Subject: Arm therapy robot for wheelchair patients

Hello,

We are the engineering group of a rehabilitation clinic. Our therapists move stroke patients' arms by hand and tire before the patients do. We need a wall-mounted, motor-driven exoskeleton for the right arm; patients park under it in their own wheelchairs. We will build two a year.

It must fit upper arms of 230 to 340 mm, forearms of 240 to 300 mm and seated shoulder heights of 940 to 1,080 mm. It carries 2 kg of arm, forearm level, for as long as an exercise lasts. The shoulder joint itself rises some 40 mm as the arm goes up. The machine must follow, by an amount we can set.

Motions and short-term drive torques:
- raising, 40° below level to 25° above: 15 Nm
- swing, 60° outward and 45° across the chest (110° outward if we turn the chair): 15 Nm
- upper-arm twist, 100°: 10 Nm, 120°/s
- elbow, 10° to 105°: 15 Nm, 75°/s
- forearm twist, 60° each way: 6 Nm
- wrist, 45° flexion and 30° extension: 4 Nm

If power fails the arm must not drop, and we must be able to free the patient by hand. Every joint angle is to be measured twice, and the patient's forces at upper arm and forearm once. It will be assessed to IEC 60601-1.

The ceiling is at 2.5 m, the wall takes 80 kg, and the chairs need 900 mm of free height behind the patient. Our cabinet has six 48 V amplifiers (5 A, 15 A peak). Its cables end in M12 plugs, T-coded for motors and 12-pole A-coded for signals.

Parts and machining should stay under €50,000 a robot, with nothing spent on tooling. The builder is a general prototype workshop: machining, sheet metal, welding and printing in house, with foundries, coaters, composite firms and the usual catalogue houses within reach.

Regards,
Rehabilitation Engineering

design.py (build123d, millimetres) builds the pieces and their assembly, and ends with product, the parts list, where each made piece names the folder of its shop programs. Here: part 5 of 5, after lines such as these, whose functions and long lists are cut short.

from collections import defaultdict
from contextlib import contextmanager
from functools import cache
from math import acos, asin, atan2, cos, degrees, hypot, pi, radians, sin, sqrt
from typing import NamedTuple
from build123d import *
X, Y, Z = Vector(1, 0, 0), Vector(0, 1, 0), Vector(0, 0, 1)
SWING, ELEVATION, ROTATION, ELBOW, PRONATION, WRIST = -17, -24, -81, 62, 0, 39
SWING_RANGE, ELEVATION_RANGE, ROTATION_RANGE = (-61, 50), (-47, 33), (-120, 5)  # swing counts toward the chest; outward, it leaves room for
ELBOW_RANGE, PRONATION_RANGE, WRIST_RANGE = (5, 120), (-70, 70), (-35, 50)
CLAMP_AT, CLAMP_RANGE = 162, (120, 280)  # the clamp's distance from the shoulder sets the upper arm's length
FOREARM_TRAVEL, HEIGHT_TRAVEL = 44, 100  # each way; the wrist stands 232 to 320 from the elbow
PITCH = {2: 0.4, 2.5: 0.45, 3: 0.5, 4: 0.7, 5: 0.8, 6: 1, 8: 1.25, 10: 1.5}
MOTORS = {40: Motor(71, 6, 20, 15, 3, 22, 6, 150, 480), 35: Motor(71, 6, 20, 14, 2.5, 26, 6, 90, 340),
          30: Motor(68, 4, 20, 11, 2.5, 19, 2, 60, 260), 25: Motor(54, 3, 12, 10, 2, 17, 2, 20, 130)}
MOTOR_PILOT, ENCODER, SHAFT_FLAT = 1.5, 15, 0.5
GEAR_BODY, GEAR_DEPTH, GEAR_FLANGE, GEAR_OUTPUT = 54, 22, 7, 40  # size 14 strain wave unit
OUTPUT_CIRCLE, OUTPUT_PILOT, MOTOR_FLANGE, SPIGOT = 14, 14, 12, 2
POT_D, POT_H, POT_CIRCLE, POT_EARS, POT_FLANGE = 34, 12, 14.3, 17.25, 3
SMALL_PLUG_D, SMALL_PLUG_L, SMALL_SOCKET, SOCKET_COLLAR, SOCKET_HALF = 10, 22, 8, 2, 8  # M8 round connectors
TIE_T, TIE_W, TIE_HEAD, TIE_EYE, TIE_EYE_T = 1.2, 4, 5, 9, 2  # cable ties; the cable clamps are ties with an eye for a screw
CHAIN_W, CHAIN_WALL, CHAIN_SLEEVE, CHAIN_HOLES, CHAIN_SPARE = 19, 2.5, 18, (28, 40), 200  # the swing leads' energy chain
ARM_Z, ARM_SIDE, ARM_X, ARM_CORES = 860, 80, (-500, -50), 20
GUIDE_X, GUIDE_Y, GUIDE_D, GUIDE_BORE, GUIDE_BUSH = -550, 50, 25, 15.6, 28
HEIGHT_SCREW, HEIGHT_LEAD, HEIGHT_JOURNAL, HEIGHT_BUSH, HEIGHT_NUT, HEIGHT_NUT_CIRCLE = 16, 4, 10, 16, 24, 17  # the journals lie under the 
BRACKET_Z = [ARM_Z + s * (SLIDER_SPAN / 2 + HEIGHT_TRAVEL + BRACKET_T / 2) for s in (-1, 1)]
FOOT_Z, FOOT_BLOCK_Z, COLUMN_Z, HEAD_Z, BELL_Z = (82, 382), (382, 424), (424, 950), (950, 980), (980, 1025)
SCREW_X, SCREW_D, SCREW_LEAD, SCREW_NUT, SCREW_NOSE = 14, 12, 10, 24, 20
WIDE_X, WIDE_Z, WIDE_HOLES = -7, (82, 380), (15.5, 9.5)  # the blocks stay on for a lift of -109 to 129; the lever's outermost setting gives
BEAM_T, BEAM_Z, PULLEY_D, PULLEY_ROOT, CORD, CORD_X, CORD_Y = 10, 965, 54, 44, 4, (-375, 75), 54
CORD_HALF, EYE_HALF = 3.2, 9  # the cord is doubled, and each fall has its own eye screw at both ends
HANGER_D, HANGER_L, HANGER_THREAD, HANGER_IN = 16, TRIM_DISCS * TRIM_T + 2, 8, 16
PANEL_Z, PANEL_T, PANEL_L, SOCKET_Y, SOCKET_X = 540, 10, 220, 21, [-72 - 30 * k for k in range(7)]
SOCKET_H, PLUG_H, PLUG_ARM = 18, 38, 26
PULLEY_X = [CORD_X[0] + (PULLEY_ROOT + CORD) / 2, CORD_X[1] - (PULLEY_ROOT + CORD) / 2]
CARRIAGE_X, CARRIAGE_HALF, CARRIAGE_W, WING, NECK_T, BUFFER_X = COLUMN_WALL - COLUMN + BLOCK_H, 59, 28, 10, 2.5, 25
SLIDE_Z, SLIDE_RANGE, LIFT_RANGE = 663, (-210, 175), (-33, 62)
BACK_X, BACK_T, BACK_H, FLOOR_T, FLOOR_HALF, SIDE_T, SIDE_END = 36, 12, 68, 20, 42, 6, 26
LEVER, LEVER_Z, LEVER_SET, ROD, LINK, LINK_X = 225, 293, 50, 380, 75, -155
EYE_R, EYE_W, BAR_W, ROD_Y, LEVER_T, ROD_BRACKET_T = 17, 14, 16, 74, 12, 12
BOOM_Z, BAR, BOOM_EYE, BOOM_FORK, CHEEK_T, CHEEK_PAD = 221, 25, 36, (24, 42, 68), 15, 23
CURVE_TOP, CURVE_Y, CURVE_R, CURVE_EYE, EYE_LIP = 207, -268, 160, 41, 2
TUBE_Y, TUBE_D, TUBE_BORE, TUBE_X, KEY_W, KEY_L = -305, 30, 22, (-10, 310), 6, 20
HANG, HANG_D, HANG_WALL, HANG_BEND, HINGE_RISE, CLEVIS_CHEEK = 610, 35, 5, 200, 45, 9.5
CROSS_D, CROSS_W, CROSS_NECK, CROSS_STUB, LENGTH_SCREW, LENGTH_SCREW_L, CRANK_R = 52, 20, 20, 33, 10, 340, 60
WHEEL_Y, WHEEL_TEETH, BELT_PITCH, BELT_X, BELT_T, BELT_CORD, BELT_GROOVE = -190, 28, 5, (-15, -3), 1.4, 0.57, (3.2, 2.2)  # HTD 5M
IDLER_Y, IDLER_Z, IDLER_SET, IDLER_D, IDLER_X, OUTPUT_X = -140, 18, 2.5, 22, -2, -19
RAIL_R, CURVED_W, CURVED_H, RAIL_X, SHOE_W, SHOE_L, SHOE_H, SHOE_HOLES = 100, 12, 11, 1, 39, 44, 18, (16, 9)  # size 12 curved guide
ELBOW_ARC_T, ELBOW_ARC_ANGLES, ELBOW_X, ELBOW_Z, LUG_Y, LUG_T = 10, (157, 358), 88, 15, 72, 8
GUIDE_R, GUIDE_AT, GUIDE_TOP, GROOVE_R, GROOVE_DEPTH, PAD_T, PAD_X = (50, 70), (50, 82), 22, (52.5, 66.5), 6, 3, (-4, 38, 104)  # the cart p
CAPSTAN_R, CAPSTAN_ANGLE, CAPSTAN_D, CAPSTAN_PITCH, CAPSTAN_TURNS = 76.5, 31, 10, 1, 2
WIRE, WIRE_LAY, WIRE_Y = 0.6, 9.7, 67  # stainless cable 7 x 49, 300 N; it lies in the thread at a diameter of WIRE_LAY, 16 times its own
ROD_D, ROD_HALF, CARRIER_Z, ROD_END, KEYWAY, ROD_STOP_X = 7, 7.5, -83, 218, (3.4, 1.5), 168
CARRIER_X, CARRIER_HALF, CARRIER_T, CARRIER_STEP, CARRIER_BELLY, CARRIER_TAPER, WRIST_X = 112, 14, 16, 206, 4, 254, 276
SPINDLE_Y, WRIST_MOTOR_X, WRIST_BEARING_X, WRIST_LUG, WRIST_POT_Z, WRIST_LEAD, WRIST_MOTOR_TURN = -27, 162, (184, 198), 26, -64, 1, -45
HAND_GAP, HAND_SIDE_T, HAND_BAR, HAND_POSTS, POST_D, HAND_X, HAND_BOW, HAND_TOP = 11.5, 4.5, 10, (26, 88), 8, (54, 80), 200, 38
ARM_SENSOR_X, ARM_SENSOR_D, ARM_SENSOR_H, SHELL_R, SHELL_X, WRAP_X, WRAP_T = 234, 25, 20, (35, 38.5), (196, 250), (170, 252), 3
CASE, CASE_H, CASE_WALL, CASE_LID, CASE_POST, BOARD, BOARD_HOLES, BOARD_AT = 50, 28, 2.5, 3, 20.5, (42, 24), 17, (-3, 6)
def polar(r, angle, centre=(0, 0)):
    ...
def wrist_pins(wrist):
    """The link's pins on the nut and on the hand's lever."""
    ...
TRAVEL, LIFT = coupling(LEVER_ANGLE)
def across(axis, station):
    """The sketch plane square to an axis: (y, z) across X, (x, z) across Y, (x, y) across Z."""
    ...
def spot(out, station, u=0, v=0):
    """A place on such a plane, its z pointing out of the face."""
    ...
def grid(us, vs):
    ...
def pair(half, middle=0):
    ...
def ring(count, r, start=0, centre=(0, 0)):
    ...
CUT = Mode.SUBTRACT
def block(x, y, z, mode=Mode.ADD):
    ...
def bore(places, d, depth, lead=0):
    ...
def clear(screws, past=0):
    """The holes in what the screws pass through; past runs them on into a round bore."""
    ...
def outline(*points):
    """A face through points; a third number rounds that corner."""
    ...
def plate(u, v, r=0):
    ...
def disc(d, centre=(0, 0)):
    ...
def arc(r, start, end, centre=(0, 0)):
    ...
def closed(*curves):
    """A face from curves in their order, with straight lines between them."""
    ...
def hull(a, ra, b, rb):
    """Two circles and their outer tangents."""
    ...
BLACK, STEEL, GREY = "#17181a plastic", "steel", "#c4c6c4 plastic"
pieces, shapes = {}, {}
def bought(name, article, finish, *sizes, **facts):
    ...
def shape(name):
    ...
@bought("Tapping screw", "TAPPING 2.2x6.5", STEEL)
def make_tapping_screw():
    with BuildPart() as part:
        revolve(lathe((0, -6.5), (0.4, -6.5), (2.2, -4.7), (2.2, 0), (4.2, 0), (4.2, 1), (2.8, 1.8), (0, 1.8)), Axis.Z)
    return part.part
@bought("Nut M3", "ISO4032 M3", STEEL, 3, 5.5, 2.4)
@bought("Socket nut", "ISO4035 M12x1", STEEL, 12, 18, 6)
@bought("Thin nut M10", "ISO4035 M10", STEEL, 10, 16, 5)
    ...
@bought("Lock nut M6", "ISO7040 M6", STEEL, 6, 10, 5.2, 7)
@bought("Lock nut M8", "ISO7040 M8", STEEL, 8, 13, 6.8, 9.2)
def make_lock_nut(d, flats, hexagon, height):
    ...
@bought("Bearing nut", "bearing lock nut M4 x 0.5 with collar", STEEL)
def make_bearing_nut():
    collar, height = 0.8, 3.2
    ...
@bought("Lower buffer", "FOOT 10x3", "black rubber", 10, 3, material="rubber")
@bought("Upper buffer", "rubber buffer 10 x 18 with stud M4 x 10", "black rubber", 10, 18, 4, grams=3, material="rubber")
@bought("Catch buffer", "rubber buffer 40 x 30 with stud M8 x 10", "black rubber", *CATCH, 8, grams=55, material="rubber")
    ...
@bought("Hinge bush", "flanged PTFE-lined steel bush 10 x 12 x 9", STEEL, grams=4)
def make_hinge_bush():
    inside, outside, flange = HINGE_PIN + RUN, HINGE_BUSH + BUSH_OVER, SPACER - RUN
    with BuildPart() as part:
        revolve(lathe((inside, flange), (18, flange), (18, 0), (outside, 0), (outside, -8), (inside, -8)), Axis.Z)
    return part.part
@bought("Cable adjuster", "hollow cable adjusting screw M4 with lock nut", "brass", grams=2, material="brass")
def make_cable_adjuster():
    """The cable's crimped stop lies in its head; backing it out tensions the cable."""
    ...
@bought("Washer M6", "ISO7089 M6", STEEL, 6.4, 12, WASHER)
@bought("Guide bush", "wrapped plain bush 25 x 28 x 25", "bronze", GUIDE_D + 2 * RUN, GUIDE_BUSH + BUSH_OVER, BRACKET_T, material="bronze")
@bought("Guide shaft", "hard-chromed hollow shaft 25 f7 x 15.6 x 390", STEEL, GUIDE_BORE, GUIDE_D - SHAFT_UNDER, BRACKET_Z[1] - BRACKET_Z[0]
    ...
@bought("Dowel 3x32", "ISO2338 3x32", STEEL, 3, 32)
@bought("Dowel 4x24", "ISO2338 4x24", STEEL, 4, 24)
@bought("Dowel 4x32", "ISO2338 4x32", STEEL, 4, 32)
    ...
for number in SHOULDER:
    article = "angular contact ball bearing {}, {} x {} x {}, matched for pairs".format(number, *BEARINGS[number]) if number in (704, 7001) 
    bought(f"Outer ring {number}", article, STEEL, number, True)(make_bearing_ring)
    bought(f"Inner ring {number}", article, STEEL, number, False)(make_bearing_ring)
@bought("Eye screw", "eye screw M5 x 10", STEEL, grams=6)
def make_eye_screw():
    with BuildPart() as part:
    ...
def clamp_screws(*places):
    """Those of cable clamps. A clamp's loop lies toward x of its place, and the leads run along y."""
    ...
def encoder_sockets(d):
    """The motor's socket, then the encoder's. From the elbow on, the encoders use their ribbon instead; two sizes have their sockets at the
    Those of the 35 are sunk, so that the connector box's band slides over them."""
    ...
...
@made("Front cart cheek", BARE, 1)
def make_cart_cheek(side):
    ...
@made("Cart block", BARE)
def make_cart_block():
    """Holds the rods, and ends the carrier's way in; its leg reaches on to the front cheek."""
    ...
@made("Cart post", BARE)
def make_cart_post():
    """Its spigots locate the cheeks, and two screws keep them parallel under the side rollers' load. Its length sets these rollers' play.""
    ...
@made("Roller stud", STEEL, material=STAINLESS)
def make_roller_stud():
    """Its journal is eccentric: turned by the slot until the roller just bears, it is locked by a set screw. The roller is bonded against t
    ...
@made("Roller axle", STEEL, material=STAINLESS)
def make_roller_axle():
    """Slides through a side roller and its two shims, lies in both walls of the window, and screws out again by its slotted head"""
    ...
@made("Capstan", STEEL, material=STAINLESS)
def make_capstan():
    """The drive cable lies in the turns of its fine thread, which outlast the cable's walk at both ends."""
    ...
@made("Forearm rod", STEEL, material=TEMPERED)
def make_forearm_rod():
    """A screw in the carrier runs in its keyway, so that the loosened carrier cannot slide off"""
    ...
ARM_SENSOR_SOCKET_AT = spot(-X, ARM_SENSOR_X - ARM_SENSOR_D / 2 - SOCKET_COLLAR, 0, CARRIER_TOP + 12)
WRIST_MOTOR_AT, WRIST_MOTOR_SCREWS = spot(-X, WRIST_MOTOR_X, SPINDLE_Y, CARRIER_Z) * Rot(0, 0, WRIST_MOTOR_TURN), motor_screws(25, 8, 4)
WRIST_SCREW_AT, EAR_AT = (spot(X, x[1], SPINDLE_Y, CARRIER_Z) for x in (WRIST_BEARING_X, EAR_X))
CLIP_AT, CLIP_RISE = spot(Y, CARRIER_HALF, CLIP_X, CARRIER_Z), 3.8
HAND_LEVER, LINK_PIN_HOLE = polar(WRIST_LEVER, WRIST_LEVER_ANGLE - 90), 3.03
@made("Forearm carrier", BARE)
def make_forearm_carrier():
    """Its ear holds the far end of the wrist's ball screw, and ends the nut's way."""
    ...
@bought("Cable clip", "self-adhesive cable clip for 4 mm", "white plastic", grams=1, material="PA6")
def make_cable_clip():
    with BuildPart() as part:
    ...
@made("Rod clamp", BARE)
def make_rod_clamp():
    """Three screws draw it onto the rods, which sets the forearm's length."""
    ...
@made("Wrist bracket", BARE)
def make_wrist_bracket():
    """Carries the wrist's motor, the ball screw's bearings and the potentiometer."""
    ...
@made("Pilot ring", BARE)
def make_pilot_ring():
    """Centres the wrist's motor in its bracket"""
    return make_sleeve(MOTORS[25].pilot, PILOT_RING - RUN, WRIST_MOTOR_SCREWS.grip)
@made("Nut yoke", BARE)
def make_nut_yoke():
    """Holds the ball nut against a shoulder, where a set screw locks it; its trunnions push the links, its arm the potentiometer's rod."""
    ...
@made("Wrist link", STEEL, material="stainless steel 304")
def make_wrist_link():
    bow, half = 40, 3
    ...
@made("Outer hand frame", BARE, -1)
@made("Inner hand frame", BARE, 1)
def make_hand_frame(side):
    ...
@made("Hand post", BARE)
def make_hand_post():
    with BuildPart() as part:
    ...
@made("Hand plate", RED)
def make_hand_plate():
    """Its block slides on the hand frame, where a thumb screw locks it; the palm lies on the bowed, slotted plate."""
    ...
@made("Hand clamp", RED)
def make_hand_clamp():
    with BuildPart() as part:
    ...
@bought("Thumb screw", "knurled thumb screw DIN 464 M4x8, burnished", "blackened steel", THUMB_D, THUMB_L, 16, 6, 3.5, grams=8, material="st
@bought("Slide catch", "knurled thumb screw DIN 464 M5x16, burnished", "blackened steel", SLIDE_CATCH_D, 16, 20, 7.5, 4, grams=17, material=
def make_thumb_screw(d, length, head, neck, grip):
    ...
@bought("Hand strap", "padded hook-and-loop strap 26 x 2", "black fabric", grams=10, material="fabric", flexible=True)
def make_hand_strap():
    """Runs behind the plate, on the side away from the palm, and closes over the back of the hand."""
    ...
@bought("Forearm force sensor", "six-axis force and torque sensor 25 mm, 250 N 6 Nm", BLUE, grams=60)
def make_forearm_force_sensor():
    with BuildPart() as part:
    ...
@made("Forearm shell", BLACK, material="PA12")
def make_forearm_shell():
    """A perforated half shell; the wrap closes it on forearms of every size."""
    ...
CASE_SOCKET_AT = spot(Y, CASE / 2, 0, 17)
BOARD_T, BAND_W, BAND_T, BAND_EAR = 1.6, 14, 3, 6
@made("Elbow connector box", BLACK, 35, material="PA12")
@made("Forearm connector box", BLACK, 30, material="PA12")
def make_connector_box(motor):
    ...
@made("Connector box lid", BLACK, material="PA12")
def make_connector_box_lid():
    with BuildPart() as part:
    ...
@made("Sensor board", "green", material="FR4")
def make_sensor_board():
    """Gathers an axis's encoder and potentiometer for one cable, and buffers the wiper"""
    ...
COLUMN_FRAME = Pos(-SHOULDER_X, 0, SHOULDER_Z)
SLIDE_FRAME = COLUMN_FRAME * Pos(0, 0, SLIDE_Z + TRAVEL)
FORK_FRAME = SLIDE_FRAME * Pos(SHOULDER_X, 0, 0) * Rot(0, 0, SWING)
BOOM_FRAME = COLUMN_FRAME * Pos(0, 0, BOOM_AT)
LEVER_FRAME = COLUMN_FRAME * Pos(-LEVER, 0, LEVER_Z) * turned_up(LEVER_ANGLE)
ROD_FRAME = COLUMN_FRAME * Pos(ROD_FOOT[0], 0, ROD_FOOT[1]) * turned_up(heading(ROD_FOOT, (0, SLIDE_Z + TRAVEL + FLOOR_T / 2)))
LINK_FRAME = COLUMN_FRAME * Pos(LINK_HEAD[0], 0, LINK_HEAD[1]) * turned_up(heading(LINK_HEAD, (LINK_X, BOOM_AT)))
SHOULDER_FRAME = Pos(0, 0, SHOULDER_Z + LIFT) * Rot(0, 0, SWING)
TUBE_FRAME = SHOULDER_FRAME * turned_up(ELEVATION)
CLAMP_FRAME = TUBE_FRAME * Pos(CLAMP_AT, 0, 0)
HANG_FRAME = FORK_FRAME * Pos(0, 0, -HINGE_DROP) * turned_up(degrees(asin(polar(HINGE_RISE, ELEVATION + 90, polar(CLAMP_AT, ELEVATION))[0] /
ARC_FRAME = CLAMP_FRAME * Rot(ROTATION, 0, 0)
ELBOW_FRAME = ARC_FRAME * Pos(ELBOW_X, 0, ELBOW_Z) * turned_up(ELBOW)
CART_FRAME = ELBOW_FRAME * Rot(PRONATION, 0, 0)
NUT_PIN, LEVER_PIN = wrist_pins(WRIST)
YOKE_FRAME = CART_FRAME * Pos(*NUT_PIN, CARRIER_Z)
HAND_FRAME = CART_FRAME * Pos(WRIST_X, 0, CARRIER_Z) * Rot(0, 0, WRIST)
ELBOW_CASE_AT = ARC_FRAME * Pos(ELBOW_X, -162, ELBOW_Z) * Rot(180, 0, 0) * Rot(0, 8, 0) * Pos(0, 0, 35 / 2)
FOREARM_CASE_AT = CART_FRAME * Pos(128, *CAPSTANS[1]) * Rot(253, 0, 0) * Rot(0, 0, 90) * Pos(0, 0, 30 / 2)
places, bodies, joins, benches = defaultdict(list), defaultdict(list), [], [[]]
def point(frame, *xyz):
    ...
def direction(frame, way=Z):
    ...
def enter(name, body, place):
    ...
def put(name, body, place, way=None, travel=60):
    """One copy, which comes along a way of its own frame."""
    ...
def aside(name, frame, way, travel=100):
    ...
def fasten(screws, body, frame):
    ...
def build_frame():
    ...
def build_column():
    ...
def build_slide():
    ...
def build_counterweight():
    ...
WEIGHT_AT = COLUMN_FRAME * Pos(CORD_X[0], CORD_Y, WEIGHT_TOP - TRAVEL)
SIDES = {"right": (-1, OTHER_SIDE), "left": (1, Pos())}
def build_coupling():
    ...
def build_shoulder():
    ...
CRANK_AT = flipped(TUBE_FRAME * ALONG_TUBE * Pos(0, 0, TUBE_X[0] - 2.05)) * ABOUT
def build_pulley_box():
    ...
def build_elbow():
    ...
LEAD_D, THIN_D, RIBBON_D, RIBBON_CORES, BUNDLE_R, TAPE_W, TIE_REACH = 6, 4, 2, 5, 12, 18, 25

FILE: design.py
WHITE_LEAD, GREY_LEAD, BLACK_LEAD = "#e6e4d8 plastic", "#a9b5bf plastic", "black rubber"
BODY_FRAMES = {"column": COLUMN_FRAME, "slide": SLIDE_FRAME, "boom": BOOM_FRAME, "curved arm": SHOULDER_FRAME, "upper arm tube": TUBE_FRAME, "clamp": CLAMP_FRAME,
               "arc": ARC_FRAME, "forearm guide": ELBOW_FRAME, "cart": CART_FRAME, "carrier": CART_FRAME}


def on(body, *points, frame=None):
    return [(body, Vector(point(frame or BODY_FRAMES[body], *p))) for p in points]


def into(body, place, run=14):
    """A straight end, which enters a place against its z."""
    return on(body, (0, 0, run), (0, 0, 0), frame=place)


def curve_place(angle):
    """On the curved arm's middle line: x points to its front, z along it."""
    return SHOULDER_FRAME * Pos(0, CURVE_Y + CURVE_R, CURVE_TOP - CURVE_R) * Rot(angle - 180, 0, 0) * Pos(0, BAR / 2 - CURVE_R, 0)


def loop_centre(d):
    """Of a cable clamp, from its screw."""
    return d / 2 + TIE_T + TIE_EYE / 2, d / 2 + TIE_T


def clamped(where, way):
    """Straight through a cable clamp, with or against its y."""
    name, body, place = CABLE_CLAMPS[where]
    x, z = loop_centre(CLAMP_SIZES[name])
    return on(body, *[(x, way * y, z) for y in pair(TIE_W)], frame=BODY_FRAMES[body] * place)


def chain_route():
    """It stands beside the column as an arch, which rolls on at half the slide's speed."""
    fixed, moving = CHAIN_FIXED_AT.position, CHAIN_MOVING_AT.position + Z * (SLIDE_Z + TRAVEL)
    centre, r = ((fixed.X + moving.X) / 2, (fixed.Z + moving.Z + CHAIN_SPARE) / 2), (moving.X - fixed.X) / 2
    bow = lambda body, *angles: on(body, *[(x, CHAIN_Y, z) for x, z in (polar(r, a, centre) for a in angles)], frame=COLUMN_FRAME)
    return on("column", tuple(fixed), tuple(fixed + Z * 20)) + bow("column", 180, 155) + bow("slide", 110, 70, 35, 0) + into("slide", SLIDE_FRAME * CHAIN_MOVING_AT, 20)


GEARED = GEAR_FLANGE + MOTOR_FLANGE
BAR_TIES = [("Bar tie", "boom", "Boom-1", BOOM_FRAME * spot(X, x)) for x in (190, 197)]
BAR_TIES += [(name, "curved arm", "Curved arm-1", curve_place(a) * Rot(0, 0, turn)) for name, a, turn in (("Bar tie", 90, 0), ("Pale bar tie", 168, 180))]
TIED = [on(body, (TIE_REACH, 0, 0), frame=place) for _, body, _, place in BAR_TIES]
MOTOR_TIES = [(body, f"Stator 40-{k}", BODY_FRAMES[body] * place * Pos(0, 0, 60) * ABOUT)
              for k, body, place in ((1, "column", LIFT_MOTOR_AT), (2, "clamp", ROTATION_GEAR_AT * Pos(0, 0, GEARED)))]
ON_MOTOR = [on(body, *[(40 / 2 + LEAD_D, 0, z) for z in pair(TIE_W)], frame=place) for body, _, place in MOTOR_TIES]
BRACKET_TIE_AT = ARC_FRAME * spot(X, ELBOW_ARC_X + 11, POT_BRACKET_Y + EYE_W / 2, -19)
CLAMP_SIZES = {"Trunk clamp": 2 * BUNDLE_R, "Loom clamp": 3 * LEAD_D, "Riser clamp": 15, "Lead clamp": 13}  # for ten, six, four, and two or three leads
CABLE_CLAMPS = {"pivot arm": ("Trunk clamp", "column", PIVOT_CLAMP_AT), "spine foot": ("Trunk clamp", "column", SPINE_CLAMPS_AT[0]),
                "spine side": ("Riser clamp", "column", SPINE_CLAMPS_AT[1]), "spine head": ("Lead clamp", "column", SPINE_CLAMPS_AT[2]),
                "cantilever": ("Lead clamp", "slide", FLOOR_CLAMP_AT), "pulley box": ("Loom clamp", "clamp", BOX_CLAMP_AT), "cart": ("Lead clamp", "cart", CART_CLAMP_AT)}
TRUNK = (on("column", (-100, 20, 420)) + clamped("pivot arm", 1) + on("column", (-72, 21, 190)) + clamped("spine foot", 1) + on("column", (-54, 12, 60), (28, 0, 50), (80, 10, 94))
         + on("boom", (125, 24, -35)) + TIED[0] + on("boom", (236, 33, -16)))
SHOULDER_LOOP = (on("curved arm", (-16, 30, 160), (14, 2, 150), (34, -52, 163)) + TIED[2] + on("curved arm", (28, -178, 182), (14, -236, 168), (-18, -266, 126)) + TIED[3]
                 + on("curved arm", (-36, -234, 44), (-54, -221, 4), (-52, -226, -48)))  # inboard of the crank's circle
PAST_BOX = (on("upper arm tube", (-4, -245, -84), (21, -260, -98), (48, -262, -106)) + on("clamp", (-72, -258, -108), (0, -255, -88), (38, -226, -56)) + clamped("pulley box", -1)
            + on("clamp", (54, -154, 18), (90, -142, 39)))
TO_ELBOW = (on("arc", (168, -74, -102)) + on("forearm guide", (15, -33, -114)) + on("cart", (46, -24, -118), (80, -50, -106)) + on("forearm guide", (90, -86, -85), (86, -134, -62))
            + on("arc", (180, -200, -26)))
TO_FOREARM = on("clamp", (135, -141, 42), (175, -140, 33)) + on("forearm guide", (-30, 22, -146), (-8, 76, -156), (28, 122, -134)) + on("cart", (34, 112, -98))
TO_ROTATION = on("upper arm tube", (24, -244, -88)) + on("clamp", (-85, -240, -94), (-50, -236, -66), (-68, -236, -24)) + ON_MOTOR[1] + on("clamp", (-180, -220, 0), (-206, -224, 0), (-222, -208, 0), (-208, -191, 0))
UP_SPINE = on("column", (-190, -42, 478), (-120, -52, 490), (-68, -46, 555)) + clamped("spine side", -1)
TO_LIFT = (on("column", (-68, -44, 710), (-70, -50, 815), (-66, -49, 895)) + clamped("spine head", 1) + on("column", (-64, -16, 980), (-24, -3, 1045)) + ON_MOTOR[0]
           + on("column", (-22, 0, 1148), (-4, 0, 1172)))
CHAIN = chain_route()
TO_SWING = (on("column", (-48, -54, 660), (SPINE_X, CHAIN_Y, 700)) + CHAIN + on("slide", (88, CHAIN_Y - 1, 62), (98, -60, 42), (108, -44, 38), (128, -22, 31))
            + clamped("cantilever", -1) + on("slide", (200, -10, 42), (208, 0, 90)))
UNDER_CART = on("cart", (24, 62, -104), (30, 26, -104)) + clamped("cart", 1)
LEADS = {
    "shoulder pots": (THIN_D, BLACK_LEAD, TRUNK, on("curved arm", (-12, 30, 166), (-4, 18, 148)) + into("curved arm", SHOULDER_FRAME * SWING_PIVOT * Pos(0, 0, POT_H), 10)),
    "rotation power": (LEAD_D, GREY_LEAD, TRUNK, SHOULDER_LOOP, TO_ROTATION),
    "rotation signal": (LEAD_D, WHITE_LEAD, TRUNK, SHOULDER_LOOP, TO_ROTATION),
    "main force": (THIN_D, BLACK_LEAD, TRUNK, SHOULDER_LOOP, on("upper arm tube", (30, -256, -80)) + on("clamp", (-88, -258, -78))),
    "elbow signal": (LEAD_D, WHITE_LEAD, TRUNK, SHOULDER_LOOP, PAST_BOX, TO_ELBOW, into("arc", ELBOW_CASE_AT * CASE_SOCKET_AT * ANGLED_OUTLET)),
    "elbow power": (LEAD_D, GREY_LEAD, TRUNK, SHOULDER_LOOP, PAST_BOX, TO_ELBOW),
    "forearm signal": (LEAD_D, WHITE_LEAD, TRUNK, SHOULDER_LOOP, PAST_BOX, TO_FOREARM, into("cart", FOREARM_CASE_AT * CASE_SOCKET_AT * Pos(0, 0, PLUG_H), 16)),
    "forearm power": (LEAD_D, GREY_LEAD, TRUNK, SHOULDER_LOOP, PAST_BOX, TO_FOREARM, UNDER_CART, on("cart", (90, 22, -106), (140, 28, -102), (204, 36, -102), (230, 39, -86))),
    "wrist power": (LEAD_D, GREY_LEAD, TRUNK, SHOULDER_LOOP, PAST_BOX, TO_FOREARM, UNDER_CART, on("cart", (78, 8, -116)) + on("carrier", (84, -2, -146), (94, -18, -152))),
    "forearm force": (THIN_D, GREY_LEAD, TRUNK, SHOULDER_LOOP, PAST_BOX, TO_FOREARM, UNDER_CART,
                      on("carrier", (112, 20, -102)) + on("carrier", *[(x, 0, CLIP_RISE) for x in (-10, 0, 8)], frame=CART_FRAME * CLIP_AT) + on("carrier", (170, 14, -70))),
    "lift power": (LEAD_D, GREY_LEAD, UP_SPINE, TO_LIFT),
    "lift signal": (LEAD_D, WHITE_LEAD, UP_SPINE, TO_LIFT),
    "swing power": (LEAD_D, GREY_LEAD, UP_SPINE, TO_SWING),
    "swing signal": (LEAD_D, WHITE_LEAD, UP_SPINE, TO_SWING),
}
PANEL_SOCKETS = dict(zip(LEADS, sorted(grid(SOCKET_X, pair(SOCKET_Y)), key=lambda at: (at[1] < 0, -at[0]))))
MOTORS_AT = {"lift": ("column", 40, LIFT_MOTOR_AT), "swing": ("slide", 35, SWING_GEAR_AT * Pos(0, 0, GEARED)), "rotation": ("clamp", 40, ROTATION_GEAR_AT * Pos(0, 0, GEARED)),
             "elbow": ("arc", 35, ELBOW_GEAR_AT * Pos(0, 0, GEARED)), "forearm": ("cart", 30, CART_MOTOR_AT), "wrist": ("carrier", 25, WRIST_MOTOR_AT)}
PLUGS = {f"{axis} {kind}": (body, BODY_FRAMES[body] * place * socket)  # the elbow's signal lead has its plug on the connector box
         for axis, (body, d, place) in MOTORS_AT.items() for kind, socket in zip(["power"] if axis == "elbow" else ["power", "signal"], encoder_sockets(d))}
PLUGS |= {"main force": ("clamp", CLAMP_FRAME * SENSOR_SOCKET_AT), "forearm force": ("carrier", CART_FRAME * ARM_SENSOR_SOCKET_AT)}


def out_of_case(body, case, x):
    """From a plug on the board out through the notch under the lid."""
    return on(body, (x, -10, BOARD_AT[1] + BOARD_T), (x, -12, CASE_H - 9), (x, 3 - CASE / 2, CASE_H - 2.5), (x, -7 - CASE / 2, CASE_H - 2.5), frame=case)


POT_LEADS = [
    into("curved arm", SHOULDER_FRAME * SWING_PIVOT * Pos(0, 8, POT_H), 8)[::-1] + on("curved arm", (0, -40, 166), (0, -108, 178), (0, -200, 140), (0, -238, 60), (0, -232, 30), (0, -237, POT_D / 2)),
    into("clamp", CLAMP_FRAME * ROTATION_GEAR_AT * Pos(0, 0, GEARED + MOTORS[40].length + ENCODER / 2) * spot(Y, 19.5), 8)[::-1] + on("clamp", (-120, -190, -46), (-60, -190, -52), (2, -190, -62))
    + into("clamp", CLAMP_FRAME * BOX_LEAD_AT, 6) + on("clamp", (14, WHEEL_Y, -POT_D / 2)),
    out_of_case("arc", ELBOW_CASE_AT, 12) + on("arc", (112, -80, -46), (79, -42, -78), (50, 2, -88), (36, 56, -80), (44, 100, -68), (62, 132, -54), (62, 142, -32), (36, 122, -20), (20, 100, -19))
    + on("arc", *[(EYE_W / 2 + 1.6, 0, z) for z in pair(6)], frame=BRACKET_TIE_AT) + on("arc", (66, 92, -16), (ELBOW_X - 6, 93, ELBOW_Z - 16)),
    out_of_case("cart", FOREARM_CASE_AT, 12) + on("cart", (186, 70, -62), (176, 34, -45), (146, 8, -47), (132, -16, -52), (130, -32, -53), (133, -40, -59)) + into("cart", CART_FRAME * CAPSTAN_AT[0] * Pos(0, 0, 24), 10),
    on("cart", (146, 8, -47)) + on("carrier", (147, -16, -49), (145, SPINDLE_Y, WRIST_POT_Z + 5.5)),
]
RIBBONS = [  # from the encoders to the connector boxes
    out_of_case("arc", ELBOW_CASE_AT, 0) + on("arc", (92, -98, -40), (100, -90, -32), (104, -116, -24), (116, -135, 0), (112, -165, 24), (102, -188, 38), (96, -192, 30)),
    out_of_case("cart", FOREARM_CASE_AT, 4) + on("cart", (178, 60, -100), (177, 44, -96), (171, 40, -80)),
    out_of_case("cart", FOREARM_CASE_AT, -8) + on("cart", (166, 50, -114), (120, 14, -104), (70, 0, -100), (56, -22, -100), (82, -40, -102)) + on("carrier", (101, -36, -91)),
]


def headings(route):
    """The way in which a route runs at each of its points."""
    legs = [(b - a).normalized() for (_, a), (_, b) in zip(route, route[1:])]
    return [(a + b).normalized() for a, b in zip(legs[:1] + legs, legs + legs[-1:])]


def lane(route, u, v, side=X):
    """The route, moved aside by the same amount all along."""
    moved = []
    for (body, at), way in zip(route, headings(route)):
        side = (side - way * side.dot(way)).normalized()
        moved.append((body, at + side * u + way.cross(side) * v))
    return moved


def packed(count):
    """Where so many leads lie in a round bundle."""
    if count > 7:
        return ring(count - 2, BUNDLE_R - LEAD_D / 2) + ring(2, LEAD_D / 2)
    return ring(count, LEAD_D / 2 / sin(pi / count)) if count > 1 else [(0, 0)]


def cable(d, finish, route):
    return {"d": d, "finish": finish, "through": [[body, tuple(at), tuple(way)] for (body, at), way in zip(route, headings(route))]}


def cord(fall):
    over, eye, y = (PULLEY_ROOT + CORD) / 2, 15, pair(CORD_HALF, CORD_Y)[fall]
    turns = [polar(over, a, (x, BEAM_Z)) for x, angles in zip(PULLEY_X[::-1], ((0, 45, 90), (90, 135, 170, 180))) for a in angles]
    return (on("slide", (0, 0, eye), frame=SLIDE_FRAME * CORD_EYES_AT[fall]) + on("column", (CORD_X[1], y, BEAM_Z - 20), *[(x, y, z) for x, z in turns[:3]])
            + on("column", *[(x, y, BEAM_Z + over) for x in (PULLEY_X[1] - 20, PULLEY_X[0] + 20)], *[(x, y, z) for x, z in turns[3:]])
            + on("counterweight", (0, 0, HANGER_L + eye), frame=WEIGHT_AT * HANGERS_AT[fall]))


def drive_wire():
    """From adjuster to adjuster it lies as one helix on the guide, with two turns round each capstan."""
    lying, wound = GUIDE_R[1] + WIRE / 2 + 0.1, CAPSTAN_D / 2 + WIRE / 2 + 0.1
    along = lambda angle, turns: GUIDE_MID - CAPSTAN_PITCH * (WIRE_RATIO * angle / 360 + turns)
    rim_at = lambda body, turns, *angles: on(body, *[(along(a, turns), *polar(lying, a - 90)) for a in angles])
    anchor = lambda k: on("forearm guide", (0, 0, 5), (0, 0, GUIDE_TOP - ADJUSTER_AT[k].position.Z), frame=ELBOW_FRAME * ADJUSTER_AT[k])
    coil = lambda body, k, s: on(body, *[(along(s * CAPSTAN_ANGLE, 2 * k - 2 + j / 4), *polar(wound, s * CAPSTAN_ANGLE + 90 - 90 * j, CAPSTANS[k])) for j in range(9)], frame=CART_FRAME)
    return (anchor(0) + rim_at("forearm guide", -2, -100, -86, -72) + rim_at("cart", -2, -57, -42) + coil("pot drum", 0, -1) + rim_at("cart", 0, -20, -7, 7, 20)
            + coil("capstan", 1, 1) + rim_at("cart", 2, 42, 57) + rim_at("forearm guide", 2, 72, 86, 100) + anchor(1)[::-1])


def cables():
    found = [*[cable(CORD, "white fabric", cord(fall)) for fall in (0, 1)], cable(WIRE, STEEL, drive_wire())]
    found.append(cable(CHAIN_W - 1, BLACK, CHAIN))
    for name, (d, finish, *routes) in LEADS.items():
        path = into("column", COLUMN_FRAME * spot(-Z, PANEL_Z - PANEL_T / 2, *PANEL_SOCKETS[name]), 25)[::-1]
        for route in routes:
            users = [other for other, (_, _, *its) in LEADS.items() if any(route is r for r in its)]
            path += lane(route, *packed(len(users))[users.index(name)], Y) if len(users) > 1 else route
        if name in PLUGS:
            path += into(PLUGS[name][0], PLUGS[name][1] * Pos(0, 0, SMALL_PLUG_L))
        found.append(cable(d, finish, path))
    for body, case in (("arc", ELBOW_CASE_AT), ("cart", FOREARM_CASE_AT)):  # from the socket to the board
        found.append(cable(THIN_D - 1, GREY_LEAD, on(body, (0, CASE / 2 - 8, 17), (0, 8, 15), (0, 5, BOARD_AT[1] + BOARD_T), frame=case)))
    found += [cable(THIN_D - 1, GREY_LEAD, route) for route in POT_LEADS]
    return found + [cable(RIBBON_D, "white plastic", lane(route, RIBBON_D * (k - RIBBON_CORES // 2), 0, Vector(direction(case, X))))
                    for route, case in zip(RIBBONS, (ELBOW_CASE_AT, FOREARM_CASE_AT, FOREARM_CASE_AT)) for k in range(RIBBON_CORES)]


@bought("Bar tie", "cable tie 200 x 4", BLACK, grams=1, material="PA6", flexible=True)
@bought("Pale bar tie", "cable tie 200 x 4, natural", "#dfe6d2 plastic", grams=1, material="PA6", flexible=True)
def make_bar_tie():
    """Holds a bundle against a bar."""
    def loop(grown):
        half, r = BAR / 2 + grown, BUNDLE_R + grown
        return closed(arc(r, -90, 90, (TIE_REACH, 0)), Edge.make_line((BAR / 2, half), (-half, half)), Edge.make_line((-half, -half), (BAR / 2, -half)))
    with BuildPart() as part:
        with BuildSketch():
            add(loop(TIE_T + 0.03))
            add(loop(0.03), mode=CUT)
        extrude(amount=TIE_W / 2, both=True)
        block(pair(TIE_HEAD / 2), (-BAR / 2 - TIE_HEAD, -BAR / 2 - 0.03), pair(TIE_HEAD / 2 + 1))
    return part.part


@bought("Motor tie", "heat-stabilised cable tie 200 x 4", BLACK, hull((0, 0), 40 / 2, (40 / 2 + LEAD_D, 0), LEAD_D), grams=1, material="PA6", flexible=True)
@bought("Bracket tie", "cable tie 140 x 4", BLACK, outline(*grid([-EYE_W / 2], (16, -16)), (EYE_W / 2, -16), (EYE_W / 2 + 3.3, 0, 2), (EYE_W / 2, 16)), grams=1, material="PA6", flexible=True)
def make_tie(held):
    """Lies round a section and the leads on it, so that no pull reaches their plugs."""
    inner, outer = (Face(held.outer_wire().offset_2d(grown)) for grown in (0.03, TIE_T + 0.03))
    with BuildPart() as part:
        with BuildSketch():
            add(outer)
            add(inner, mode=CUT)
        extrude(amount=TIE_W / 2, both=True)
        side = inner.bounding_box().min.Y
        block(pair(TIE_HEAD / 2), (side - TIE_HEAD, side - 0.3), pair(TIE_HEAD / 2 + 1))
    return part.part


def make_cable_clamp(d):
    x, z = loop_centre(d)
    with BuildPart() as part:
        extrude(hull((0, 0), TIE_EYE / 2, (x - d / 4, 0), TIE_HEAD / 2 + 1), TIE_EYE_T)
        extrude(Plane.XZ * disc(d + 2 * TIE_T, (x, z)), TIE_HEAD / 2, both=True)
        bore(spot(Y, TIE_EYE / 2, x, z), d, TIE_EYE)
        clear(clamp_screws(Pos()))
    return part.part


for clamp_name, bundle in CLAMP_SIZES.items():
    bought(clamp_name, f"screw-down cable tie with eye for M4, drawn to {bundle} mm", BLACK, bundle, grams=2, material="PA6")(make_cable_clamp)


@bought("Chain bracket", "end bracket with strain relief, of energy chain 14 x 14 R65, 410 long", BLACK, grams=25, material="PA6-GF30")
def make_chain_bracket():
    """The chain leaves it along z; its grams include half of the chain"""
    half, inner = CHAIN_W / 2, CHAIN_W / 2 - CHAIN_WALL
    with BuildPart() as part:
        with BuildSketch():
            RectangleRounded(CHAIN_W, CHAIN_W, 1.5)
            Rectangle(2 * inner, 2 * inner, mode=CUT)
        extrude(amount=-CHAIN_SLEEVE)
        extrude(across(Y, half) * plate(pair(inner - 1), (-CHAIN_HOLES[1] - 6, 0), 3), CHAIN_WALL, dir=-Y)
        clear(CHAIN_MOVING_SCREWS)
    return part.part


@bought("Bundle tie", "cable tie 100 x 4", BLACK, 1.5 * LEAD_D, TIE_W, grams=1, material="PA6", flexible=True)
@bought("Thick tape wrap", "cloth loom tape 18 mm", BLACK, 7.4, TAPE_W, grams=1, material="fabric", flexible=True)
@bought("Thin tape wrap", "cloth loom tape 18 mm, short", BLACK, LEAD_D + 0.1, TAPE_W, grams=1, material="fabric", flexible=True)
def make_wrap(r, width):
    with BuildPart() as part:
        with BuildSketch():
            Circle(r + TIE_T)
            Circle(r, mode=CUT)
        extrude(amount=width / 2, both=True)
        if width == TIE_W:
            block((r + 0.1, r + TIE_HEAD), pair(TIE_HEAD / 2), pair(TIE_HEAD / 2 + 1))
    return part.part


def tie_cables():
    def wind(name, body, place):
        benches[-1].append({"put": [copy := enter(name, body, place)], "in_place": "tied"})
        return copy

    for lead, (body, place) in PLUGS.items():
        put("Motor plug" if "power" in lead else "Signal plug", body, place, Z, 10)
    for name, body, place in CABLE_CLAMPS.values():
        put(name, body, BODY_FRAMES[body] * place, Z, 10)
        fasten(clamp_screws(place), body, BODY_FRAMES[body])
    for place in CHAIN_FIXED_SCREWS.places:
        put("Chain spacer", "column", COLUMN_FRAME * CHAIN_FIXED_AT * place, Z, 20)
    for body, place, screws in (("column", CHAIN_FIXED_AT, CHAIN_FIXED_SCREWS), ("slide", CHAIN_MOVING_AT, CHAIN_MOVING_SCREWS)):
        put("Chain bracket", body, BODY_FRAMES[body] * place, -Y, 20)
        fasten(screws, body, BODY_FRAMES[body] * place)
    for name, body, held, place in (*BAR_TIES, *[("Motor tie", *tie) for tie in MOTOR_TIES], ("Bracket tie", "arc", "Pot bracket-1", BRACKET_TIE_AT)):
        joins.append([wind(name, body, place), held, "tie"])
    for name, route, k in (("Bundle tie", PAST_BOX, 1), ("Thick tape wrap", TO_FOREARM, 1),
                           ("Thin tape wrap", TO_ELBOW, 0), ("Thin tape wrap", TO_ELBOW, 3), ("Thin tape wrap", TO_ELBOW, 5)):
        wind(name, route[k][0], Location(Plane(route[k][1], z_dir=headings(route)[k])))


def build():
    build_frame()
    build_column()
    build_slide()
    build_coupling()
    build_counterweight()
    build_shoulder()
    with aside("exoskeleton", CLAMP_FRAME, Y):
        build_pulley_box()
        build_elbow()
    fasten(SENSOR_OUT_SCREWS, "clamp", CLAMP_FRAME)
    tie_cables()


def copies(name):
    return [place * shape(name) for place in places[name]]


if __name__ == "__main__":
    build()
    assembly = Compound(children=[
        *copies("Upright"),  # Upright
        *copies("Slot nut"),  # Slot nut
        *copies("Wall plate"),  # Wall plate
        *copies("Wall bracket"),  # Wall bracket
        *copies("Screw bush"),  # Screw bush
        *copies("Guide shaft"),  # Guide shaft
        *copies("Slider"),  # Slider
        *copies("Guide bush"),  # Guide bush
        *copies("Height screw"),  # Height screw
        *copies("Height nut"),  # Height nut
        *copies("Thrust collar"),  # Thrust collar
        *copies("Handwheel"),  # Handwheel
        *copies("Frame arm"),  # Frame arm
        *copies("Slider plate"),  # Slider plate
        *copies("Spine"),  # Spine
        *copies("Socket panel"),  # Socket panel
        *copies("Round socket"),  # Round socket
        *copies("Power socket"),  # Power socket
        *copies("Column foot"),  # Column foot
        *copies("Foot block"),  # Foot block
        *copies("Lower buffer"),  # Lower buffer
        *copies("Column"),  # Column
        *copies("Slide rail"),  # Slide rail
        *copies("Slide block"),  # Slide block
        *copies("Carriage"),  # Carriage
        *copies("Lift screw"),  # Lift screw
        *copies("Lift nut"),  # Lift nut
        *copies("Head block"),  # Head block
        *copies("Lift sleeve"),  # Lift sleeve
        *copies("Upper buffer"),  # Upper buffer
        *copies("Spacer ring"),  # Spacer ring
        *copies("Lift coupling"),  # Lift coupling
        *copies("Motor bell"),  # Motor bell
        *copies("Stator 40"),  # Stator 40
        *copies("Rotor 40"),  # Rotor 40
        *copies("Encoder 40"),  # Encoder 40
        *copies("Column cover"),  # Column cover
        *copies("Pulley beam"),  # Pulley beam
        *copies("Cord pulley"),  # Cord pulley
        *copies("Eye sleeve"),  # Eye sleeve
        *copies("Pivot pin"),  # Pivot pin
        *copies("Cantilever back"),  # Cantilever back
        *copies("Cantilever floor"),  # Cantilever floor
        *copies("Right cantilever side"),  # Right cantilever side
        *copies("Rod bracket"),  # Rod bracket
        *copies("Left cantilever side"),  # Left cantilever side
        *copies("Swing gear case"),  # Swing gear case
        *copies("Swing flexspline"),  # Swing flexspline
        *copies("Swing wave generator"),  # Swing wave generator
        *copies("Swing motor flange"),  # Swing motor flange
        *copies("Stator 35"),  # Stator 35
        *copies("Rotor 35"),  # Rotor 35
        *copies("Encoder 35"),  # Encoder 35
        *copies("Swing hub"),  # Swing hub
        *copies("Swing stop"),  # Swing stop
        *copies("Swing fork"),  # Swing fork
        *copies("Fork sleeve"),  # Fork sleeve
        *copies("Eye screw"),  # Eye screw
        *copies("Counterweight"),  # Counterweight
        *copies("Hanger"),  # Hanger
        *copies("Trim disc"),  # Trim disc
        *copies("Guard door"),  # Guard door
        *copies("Boom rail"),  # Boom rail
        *copies("Boom block"),  # Boom block
        *copies("Boom cheek"),  # Boom cheek
        *copies("Boom"),  # Boom
        *copies("Pivot arm"),  # Pivot arm
        *copies("Lever sleeve"),  # Lever sleeve
        *copies("Lever bow"),  # Lever bow
        *copies("Lever pin"),  # Lever pin
        *copies("Lever side"),  # Lever side
        *copies("Right rod"),  # Right rod
        *copies("Short link"),  # Short link
        *copies("Link spacer"),  # Link spacer
        *copies("Slot stud"),  # Slot stud
        *copies("Left rod"),  # Left rod
        *copies("Guard head"),  # Guard head
        *copies("Guard floor"),  # Guard floor
        *copies("Catch buffer"),  # Catch buffer
        *copies("Weight guard"),  # Weight guard
        *copies("Curved arm"),  # Curved arm
        *copies("Bearing spacer"),  # Bearing spacer
        *copies("Pivot sleeve"),  # Pivot sleeve
        *copies("Pivot washer"),  # Pivot washer
        *copies("Boom pin"),  # Boom pin
        *copies("Boom nut"),  # Boom nut
        *copies("Boom pad"),  # Boom pad
        *copies("Eye pad"),  # Eye pad
        *copies("Pot"),  # Pot
        *copies("Pot wiper"),  # Pot wiper
        *copies("Hanging tube"),  # Hanging tube
        *copies("Upper socket"),  # Upper socket
        *copies("Lower socket"),  # Lower socket
        *copies("Hinge collar"),  # Hinge collar
        *copies("Upper arm tube"),  # Upper arm tube
        *copies("Cross piece"),  # Cross piece
        *copies("Length screw"),  # Length screw
        *copies("Length nut"),  # Length nut
        *copies("Thrust plug"),  # Thrust plug
        *copies("Crank hub"),  # Crank hub
        *copies("Crank"),  # Crank
        *copies("Clamp block"),  # Clamp block
        *copies("Clamp bush"),  # Clamp bush
        *copies("Clamp key"),  # Clamp key
        *copies("Hinge eye"),  # Hinge eye
        *copies("Hinge bush"),  # Hinge bush
        *copies("Tube cap"),  # Tube cap
        *copies("Elevation pin"),  # Elevation pin
        *copies("Hinge pin"),  # Hinge pin
        *copies("Pulley box"),  # Pulley box
        *copies("Sensor flange"),  # Sensor flange
        *copies("Main force sensor"),  # Main force sensor
        *copies("Wheel pot"),  # Wheel pot

        *copies("Wheel pot wiper"),  # Wheel pot wiper
        *copies("Box lid"),  # Box lid
        *copies("Rotation gear case"),  # Rotation gear case
        *copies("Rotation flexspline"),  # Rotation flexspline
        *copies("Rotation wave generator"),  # Rotation wave generator
        *copies("Rotation motor flange"),  # Rotation motor flange
        *copies("Toothed wheel"),  # Toothed wheel
        *copies("Idler"),  # Idler
        *copies("Grease nipple"),  # Grease nipple
        *copies("Grommet"),  # Grommet
        *copies("Stop tab"),  # Stop tab
        *copies("Carrier arc"),  # Carrier arc
        *copies("Curved rail"),  # Curved rail
        *copies("Rail shoe"),  # Rail shoe
        *copies("Lower end stop"),  # Lower end stop
        *copies("Upper end stop"),  # Upper end stop
        *copies("Belt end"),  # Belt end
        *copies("Belt"),  # Belt
        *copies("Belt cap"),  # Belt cap
        *copies("Elbow arc"),  # Elbow arc
        *copies("Elbow housing"),  # Elbow housing
        *copies("Elbow gear case"),  # Elbow gear case
        *copies("Elbow flexspline"),  # Elbow flexspline
        *copies("Elbow wave generator"),  # Elbow wave generator
        *copies("Elbow motor flange"),  # Elbow motor flange
        *copies("Elbow connector box"),  # Elbow connector box
        *copies("Sensor board"),  # Sensor board
        *copies("Connector box lid"),  # Connector box lid
        *copies("Angled plug"),  # Angled plug
        *copies("Forearm guide"),  # Forearm guide
        *copies("Drive lug"),  # Drive lug
        *copies("Cable adjuster"),  # Cable adjuster
        *copies("Pivot lug"),  # Pivot lug
        *copies("Front cart cheek"),  # Front cart cheek
        *copies("Track roller"),  # Track roller
        *copies("Stator 30"),  # Stator 30
        *copies("Rotor 30"),  # Rotor 30
        *copies("Encoder 30"),  # Encoder 30
        *copies("Roller shim"),  # Roller shim
        *copies("Roller axle"),  # Roller axle
        *copies("Roller stud"),  # Roller stud
        *copies("Cart pot"),  # Cart pot
        *copies("Cart pot shaft"),  # Cart pot shaft
        *copies("Capstan"),  # Capstan
        *copies("Forearm connector box"),  # Forearm connector box
        *copies("Straight plug"),  # Straight plug
        *copies("Cart block"),  # Cart block
        *copies("Cart post"),  # Cart post
        *copies("Forearm rod"),  # Forearm rod
        *copies("Rear cart cheek"),  # Rear cart cheek
        *copies("Forearm carrier"),  # Forearm carrier
        *copies("Wrist sleeve"),  # Wrist sleeve
        *copies("Cable clip"),  # Cable clip
        *copies("Wrist bracket"),  # Wrist bracket
        *copies("Outer ring 704"),  # Outer ring 704
        *copies("Inner ring 704"),  # Inner ring 704
        *copies("Pilot ring"),  # Pilot ring
        *copies("Bearing nut"),  # Bearing nut
        *copies("Wrist coupling"),  # Wrist coupling
        *copies("Stator 25"),  # Stator 25
        *copies("Rotor 25"),  # Rotor 25
        *copies("Encoder 25"),  # Encoder 25
        *copies("Nut yoke"),  # Nut yoke
        *copies("Wrist screw"),  # Wrist screw
        *copies("Wrist nut"),  # Wrist nut
        *copies("Wrist pot"),  # Wrist pot
        *copies("Wrist pot rod"),  # Wrist pot rod
        *copies("Wrist link"),  # Wrist link
        *copies("Outer hand frame"),  # Outer hand frame
        *copies("Hand post"),  # Hand post
        *copies("Inner hand frame"),  # Inner hand frame
        *copies("Hand plate"),  # Hand plate
        *copies("Hand clamp"),  # Hand clamp
        *copies("Thumb screw"),  # Thumb screw
        *copies("Slide catch"),  # Slide catch
        *copies("Hand strap"),  # Hand strap
        *copies("Forearm force sensor"),  # Forearm force sensor
        *copies("Forearm shell"),  # Forearm shell
        *copies("Forearm liner"),  # Forearm liner
        *copies("Forearm wrap"),  # Forearm wrap
        *copies("Rod clamp"),  # Rod clamp
        *copies("Guide pad"),  # Guide pad
        *copies("Pot bracket"),  # Pot bracket
        *copies("Cuff tape"),  # Cuff tape
        *copies("Upper arm cuff"),  # Upper arm cuff
        *copies("Strap post"),  # Strap post
        *copies("Buckle strap"),  # Buckle strap
        *copies("Cuff strap"),  # Cuff strap
        *copies("Trunk clamp"),  # Trunk clamp
        *copies("Riser clamp"),  # Riser clamp
        *copies("Lead clamp"),  # Lead clamp
        *copies("Loom clamp"),  # Loom clamp
        *copies("Chain spacer"),  # Chain spacer
        *copies("Chain bracket"),  # Chain bracket
        *copies("Pale bar tie"),  # Pale bar tie
        *copies("Motor tie"),  # Motor tie
        *copies("Bracket tie"),  # Bracket tie
        *copies("Cuff buckle"),  # Cuff buckle
        *copies("Motor plug"),  # Motor plug
        *copies("Signal plug"),  # Signal plug
        *copies("Bar tie"),  # Bar tie
        *copies("Bundle tie"),  # Bundle tie
        *copies("Thick tape wrap"),  # Thick tape wrap
        *copies("Thin tape wrap"),  # Thin tape wrap
        *copies("Dowel 3x32"),  # Dowel 3x32
        *copies("Dowel 4x24"),  # Dowel 4x24
        *copies("Dowel 4x32"),  # Dowel 4x32
        *copies("Dowel 8x32"),  # Dowel 8x32
        *copies("Inner ring 6804"),  # Inner ring 6804
        *copies("Inner ring 683"),  # Inner ring 683
        *copies("Inner ring 684"),  # Inner ring 684
        *copies("Inner ring 688"),  # Inner ring 688
        *copies("Inner ring 7001"),  # Inner ring 7001
        *copies("Lock nut M6"),  # Lock nut M6
        *copies("Lock nut M8"),  # Lock nut M8
        *copies("Nut M3"),  # Nut M3
        *copies("Outer ring 6804"),  # Outer ring 6804
        *copies("Outer ring 683"),  # Outer ring 683
        *copies("Outer ring 684"),  # Outer ring 684
        *copies("Outer ring 688"),  # Outer ring 688
        *copies("Outer ring 7001"),  # Outer ring 7001
        *copies("Outer side roller"),  # Outer side roller
        *copies("Screw M2.5x10"),  # Screw M2.5x10
        *copies("Screw M2.5x16"),  # Screw M2.5x16
        *copies("Screw M2.5x8"),  # Screw M2.5x8
        *copies("Screw M2x8"),  # Screw M2x8
        *copies("Screw M3x10"),  # Screw M3x10
        *copies("Screw M3x12"),  # Screw M3x12
        *copies("Screw M3x16"),  # Screw M3x16
        *copies("Screw M3x20"),  # Screw M3x20
        *copies("Screw M3x25"),  # Screw M3x25
        *copies("Screw M3x4"),  # Screw M3x4
        *copies("Screw M3x45"),  # Screw M3x45
        *copies("Screw M4x12"),  # Screw M4x12
        *copies("Screw M4x14"),  # Screw M4x14
        *copies("Screw M4x16"),  # Screw M4x16
        *copies("Screw M4x20"),  # Screw M4x20
        *copies("Screw M4x25"),  # Screw M4x25
        *copies("Screw M4x35"),  # Screw M4x35
        *copies("Screw M4x8"),  # Screw M4x8
        *copies("Screw M5x10"),  # Screw M5x10
        *copies("Screw M5x14"),  # Screw M5x14
        *copies("Screw M5x16"),  # Screw M5x16
        *copies("Screw M5x20"),  # Screw M5x20
        *copies("Screw M5x25"),  # Screw M5x25
        *copies("Screw M5x40"),  # Screw M5x40
        *copies("Screw M6x20"),  # Screw M6x20
        *copies("Screw M6x25"),  # Screw M6x25
        *copies("Screw M6x50"),  # Screw M6x50
        *copies("Screw M8x16"),  # Screw M8x16
        *copies("Screw M8x25"),  # Screw M8x25
        *copies("Screw M8x30"),  # Screw M8x30
        *copies("Set screw M3x3"),  # Set screw M3x3
        *copies("Set screw M3x4"),  # Set screw M3x4
        *copies("Set screw M3x6"),  # Set screw M3x6
        *copies("Set screw M4x6"),  # Set screw M4x6
        *copies("Set screw M5x10"),  # Set screw M5x10
        *copies("Set screw M5x5"),  # Set screw M5x5
        *copies("Set screw M6x10"),  # Set screw M6x10
        *copies("Set screw M8x12"),  # Set screw M8x12
        *copies("Side roller"),  # Side roller
        *copies("Socket nut"),  # Socket nut
        *copies("Sunk screw M3x10"),  # Sunk screw M3x10
        *copies("Sunk screw M3x14"),  # Sunk screw M3x14
        *copies("Sunk screw M3x25"),  # Sunk screw M3x25
        *copies("Sunk screw M3x8"),  # Sunk screw M3x8
        *copies("Sunk screw M4x12"),  # Sunk screw M4x12
        *copies("Sunk screw M4x14"),  # Sunk screw M4x14
        *copies("Sunk screw M4x16"),  # Sunk screw M4x16
        *copies("Sunk screw M4x25"),  # Sunk screw M4x25
        *copies("Sunk screw M4x8"),  # Sunk screw M4x8
        *copies("Sunk screw M5x10"),  # Sunk screw M5x10
        *copies("Sunk screw M5x25"),  # Sunk screw M5x25
        *copies("Sunk screw M5x35"),  # Sunk screw M5x35
        *copies("Sunk screw M5x8"),  # Sunk screw M5x8
        *copies("Sunk screw M8x30"),  # Sunk screw M8x30
        *copies("Sunk screw M8x35"),  # Sunk screw M8x35
        *copies("Tapping screw"),  # Tapping screw
        *copies("Thin nut M10"),  # Thin nut M10
        *copies("Washer M6"),  # Washer M6
    ])

    def joint(name, on, moves, frame, at=(0, 0, 0), axis=Z, limits=None, pose=0, kind="hinge", **more):
        span = {"range": [round(end - pose, 2) for end in limits]} if limits else {}
        return {"name": name, "type": kind, "on": on, "moves": moves, "at": point(frame, *at), "axis": direction(frame, axis), **span, **more}

    def loop(a, b, frame, at, axis=Y):
        return {"between": [a, b], "at": point(frame, *at), "axis": direction(frame, axis)}

    def reducer(axis, output):
        return {"follows": f"{axis.lower()} rotor", "drive": output, "ratio": -GEARS[axis][0], "between": [f"{axis} wave generator-1", f"{axis} flexspline-1"], "unit": True}

    def drive(name, d, copy, rated, peak, speed):
        return {"joint": name, "by": [f"Stator {d}-{copy}", f"Rotor {d}-{copy}"], "rated": rated, "peak": peak, "speed": speed, "brake": False}

    nut_range = [wrist_pins(angle)[0][0] for angle in WRIST_RANGE]
    axes = ("elevation", "swing", "arm rotation", "elbow", "forearm rotation", "wrist")
    exercise = [(40, -30, 20, -40, 0, -20), (30, 60, 25, -10, -30, -60), (15, 20, 15, 45, 55, 0), (0, 0, 0, 0, 0, 0)]
    joints = [
        joint("height", "frame", "column", COLUMN_FRAME, (GUIDE_X, 0, ARM_Z), limits=pair(HEIGHT_TRAVEL), kind="slide", holds_by=["Height nut-1", "Height screw-1"]),
        joint("height screw", "frame", "height screw", COLUMN_FRAME, (GUIDE_X, 0, BRACKET_Z[0]), holds_by=["Height nut-1", "Height screw-1"]),
        joint("slide", "column", "slide", SLIDE_FRAME, (CARRIAGE_X, 0, CARRIAGE_MID), limits=SLIDE_RANGE, pose=TRAVEL, kind="slide"),
        joint("lift screw", "column", "lift screw", COLUMN_FRAME, (SCREW_X, 0, HEAD_Z[0])),
        joint("counterweight", "column", "counterweight", COLUMN_FRAME, (CORD_X[0], CORD_Y - CORD_HALF, BEAM_Z), -Z, SLIDE_RANGE, TRAVEL, "cord"),
        *[joint(body, "column", body, COLUMN_FRAME * place) for body, place in zip(("rear pulley", "front pulley"), PULLEY_AT)],
        joint("swing", "slide", "fork", FORK_FRAME, limits=SWING_RANGE, pose=SWING),
        joint("swing rotor", "slide", "swing rotor", FORK_FRAME, (0, 0, FLOOR_T)),
        joint("upper hinge", "fork", "hanging tube", HANG_FRAME, axis=-Y),
        joint("lever", "column", "lever", LEVER_FRAME, axis=-Y),
        *[joint(f"{name} rod", "lever", f"{name} rod", ROD_FRAME, (0, s * (ROD_Y + EYE_W / 2), 0), -Y) for name, (s, _) in SIDES.items()],
        *[joint(f"{name} link", "lever", f"{name} link", LINK_FRAME, (0, s * (ROD_Y + EYE_W / 2), 0), -Y) for name, (s, _) in SIDES.items()],
        joint("shoulder lift", "column", "boom", BOOM_FRAME, (WIDE_X, 0, 0), limits=LIFT_RANGE, pose=LIFT, kind="slide"),
        joint("boom pivot", "boom", "curved arm", SHOULDER_FRAME, (0, 0, CURVE_TOP - BAR / 2)),
        joint("elevation", "curved arm", "upper arm tube", TUBE_FRAME, (0, CURVE_Y + BAR / 2, 0), -Y, ELEVATION_RANGE, ELEVATION),
        joint("crank", "upper arm tube", "crank", TUBE_FRAME, (0, TUBE_Y, 0), X),
        joint("crank arm", "crank", "crank arm", CRANK_AT, (0, 0, CRANK_HUB[1]), holds_by="hand"),
        joint("upper arm length", "upper arm tube", "clamp", CLAMP_FRAME, (0, TUBE_Y, 0), X, CLAMP_RANGE, CLAMP_AT, "slide", holds_by=["Length nut-1", "Length screw-1"]),
        joint("arm rotation", "clamp", "arc", ARC_FRAME, (RAIL_X + CURVED_H / 2, 0, 0), X, ROTATION_RANGE, ROTATION),
        joint("wheel", "clamp", "wheel", CLAMP_FRAME, (OUTPUT_X, WHEEL_Y, 0), X),
        joint("rotation rotor", "clamp", "rotation rotor", CLAMP_FRAME * ROTATION_GEAR_AT, axis=-Z),
        *[joint(body, "clamp", body, CLAMP_FRAME * place) for body, place in zip(("lower idler", "upper idler"), IDLER_AT)],
        joint("elbow", "arc", "forearm guide", ELBOW_FRAME, (0, 0, 0), -Y, ELBOW_RANGE, ELBOW),
        joint("elbow rotor", "arc", "elbow rotor", ARC_FRAME * ELBOW_GEAR_AT),
        joint("forearm rotation", "forearm guide", "cart", CART_FRAME, (sum(GUIDE_AT) / 2, 0, 0), X, PRONATION_RANGE, PRONATION),
        *[joint(body, "cart", body, CART_FRAME * place) for body, place in zip(("pot drum", "capstan"), CAPSTAN_AT)],
        joint("forearm length", "cart", "carrier", CART_FRAME, (CARRIER_STEP, 0, CARRIER_Z), X, pair(FOREARM_TRAVEL), kind="slide", holds_by=["Rod clamp-1", "Forearm rod-1"]),
        joint("wrist", "carrier", "hand frame", HAND_FRAME, limits=WRIST_RANGE, pose=WRIST),
        joint("wrist nut", "carrier", "wrist nut", YOKE_FRAME, axis=X, limits=nut_range, pose=NUT_PIN[0], kind="slide"),
        joint("wrist screw", "carrier", "wrist screw", CART_FRAME * WRIST_SCREW_AT),
        joint("wrist links", "wrist nut", "wrist links", YOKE_FRAME),
        joint("hand length", "hand frame", "hand plate", HAND_FRAME, (sum(HAND_X) / 2, 0, 0), X, (HAND_POSTS[0] + POST_D / 2 - HAND_X[0], HAND_POSTS[1] - POST_D / 2 - HAND_X[1]),
              kind="slide", holds_by=[f"Thumb screw-{len(places['Thumb screw'])}", "Outer hand frame-1"]),
    ]

    product = {
        "name": "ARMin II arm therapy robot",
        "yearly": 2,

        "pieces": {name: facts for name, facts in pieces.items() if places[name]},
        "bodies": dict(bodies),
        "joins": joins,
        "joints": joints,
        "loops": [loop("hanging tube", "clamp", CLAMP_FRAME, (0, TUBE_Y, HINGE_RISE)),
                  *[loop(f"{name} rod", "slide", ROD_FRAME, (ROD, s * (ROD_Y + EYE_W / 2), 0)) for name, (s, _) in SIDES.items()],
                  *[loop(f"{name} link", "boom", LINK_FRAME, (LINK, s * (ROD_Y + EYE_W / 2), 0)) for name, (s, _) in SIDES.items()],
                  loop("wrist links", "hand frame", HAND_FRAME, (*HAND_LEVER, 0), Z)],
        "couples": [
            {"follows": "height", "drive": "height screw", "ratio": -HEIGHT_LEAD / 360, "between": ["Height nut-1", "Height screw-1"], "unit": True},
            {"follows": "lift screw", "drive": "slide", "ratio": -360 / SCREW_LEAD, "between": ["Lift screw-1", "Lift nut-1"], "unit": True},
            {"follows": "counterweight", "drive": "slide", "ratio": 1, "cable": True},
            reducer("Swing", "swing"), reducer("Rotation", "wheel"), reducer("Elbow", "elbow"),
            {"follows": "upper arm length", "drive": "crank", "ratio": -PITCH[LENGTH_SCREW] / 360, "between": ["Length nut-1", "Length screw-1"]},
            {"follows": "wheel", "drive": "arm rotation", "between": ["Toothed wheel-1", "Carrier arc-1"], "belt": "Belt-1"},  # an open belt, fast to both ends of the arc
            # The cable is not pulled: it lies still on the guide, and the capstans wind themselves along it
            *[{"follows": body, "drive": "forearm rotation", "ratio": WIRE_RATIO, "cable": True} for body in ("pot drum", "capstan")],
            {"follows": "wrist screw", "drive": "wrist nut", "ratio": -360 / WRIST_LEAD, "between": ["Wrist screw-1", "Wrist nut-1"], "unit": True}],
        # The amplifiers' current limits set the peaks. Elevation is driven through ball screw, slide and hanging tube, at about 200 mm a radian in
        # this pose and 143 to 240 over the range; the wrist through ball screw and links. Both are rated at the pose
        # For upper arms over 270 the slide's stroke ends the elevation first: the controller takes its limits from the slide's encoder.
        "drives": [drive("elevation", 40, 1, 21, 48, 71), drive("swing", 35, 1, 7.5, 20, 60), drive("arm rotation", 40, 2, 10, 14, 150),
                   drive("elbow", 35, 2, 7.5, 20, 91), drive("forearm rotation", 30, 1, 1.2, 8, 62), drive("wrist", 25, 1, 3.5, 6.3, 55)],
        "tools": [{"on": "Forearm shell-1", "at": point(CART_FRAME, ARM_SENSOR_X, 0, 0), "payload_kg": 2}],
        "bends": [["Belt-1", f"Belt end-{k}"] for k in (1, 2)],
        # The cabinet's cables plug into the socket panel. Its rails: 48 V 20 A for the amplifiers, from an isolated medical supply, through
        # a contactor that the stop button and the dead-man button open; 5 V 2 A for encoders, potentiometers and the sensor boards;
        # 15 V 0.5 A for the force sensors. There are no brakes, so that a patient can always be freed. Without power the counterweight, trimmed to the
        # patient's arm, holds the shoulder, and the contactor's break contacts short the motors, so that the geared axes only sink slowly.
        # The forearm's cart has no gear: it turns to its lowest place, or to its stop.
        # Each motor has a fused four-quadrant current amplifier (50 V, 5 A, 15 A peak), set to its motor's rated current, and a "power" lead of 4 x 0.5 mm2
        # from a T-coded socket to an M8 plug on the motor.
        # Each encoder has a counter input and each potentiometer an analogue input, on the axis's "signal" lead; the sensor boards gather
        # those of the elbow, and of forearm and wrist. "shoulder pots" serves both shoulder axes; the "force" leads go to bridge amplifiers.
        "cables": cables(),
        "order": benches[0],
        "tolerances": {"together": [["Boom", "Boom cheek"]]},  # screwed together and aligned first; each cheek is then marked for its side
        "show": [{"move": dict(zip(axes, pose)), "seconds": 1.5} for pose in exercise],
        "stands": False,
        "mounted": ["Upright-1", "Upright-2"],
        "carries": [{"on": ["Forearm shell-1"], "newtons": 20}],
        "spec": {"grams": 71000, "volts": 48},
    }
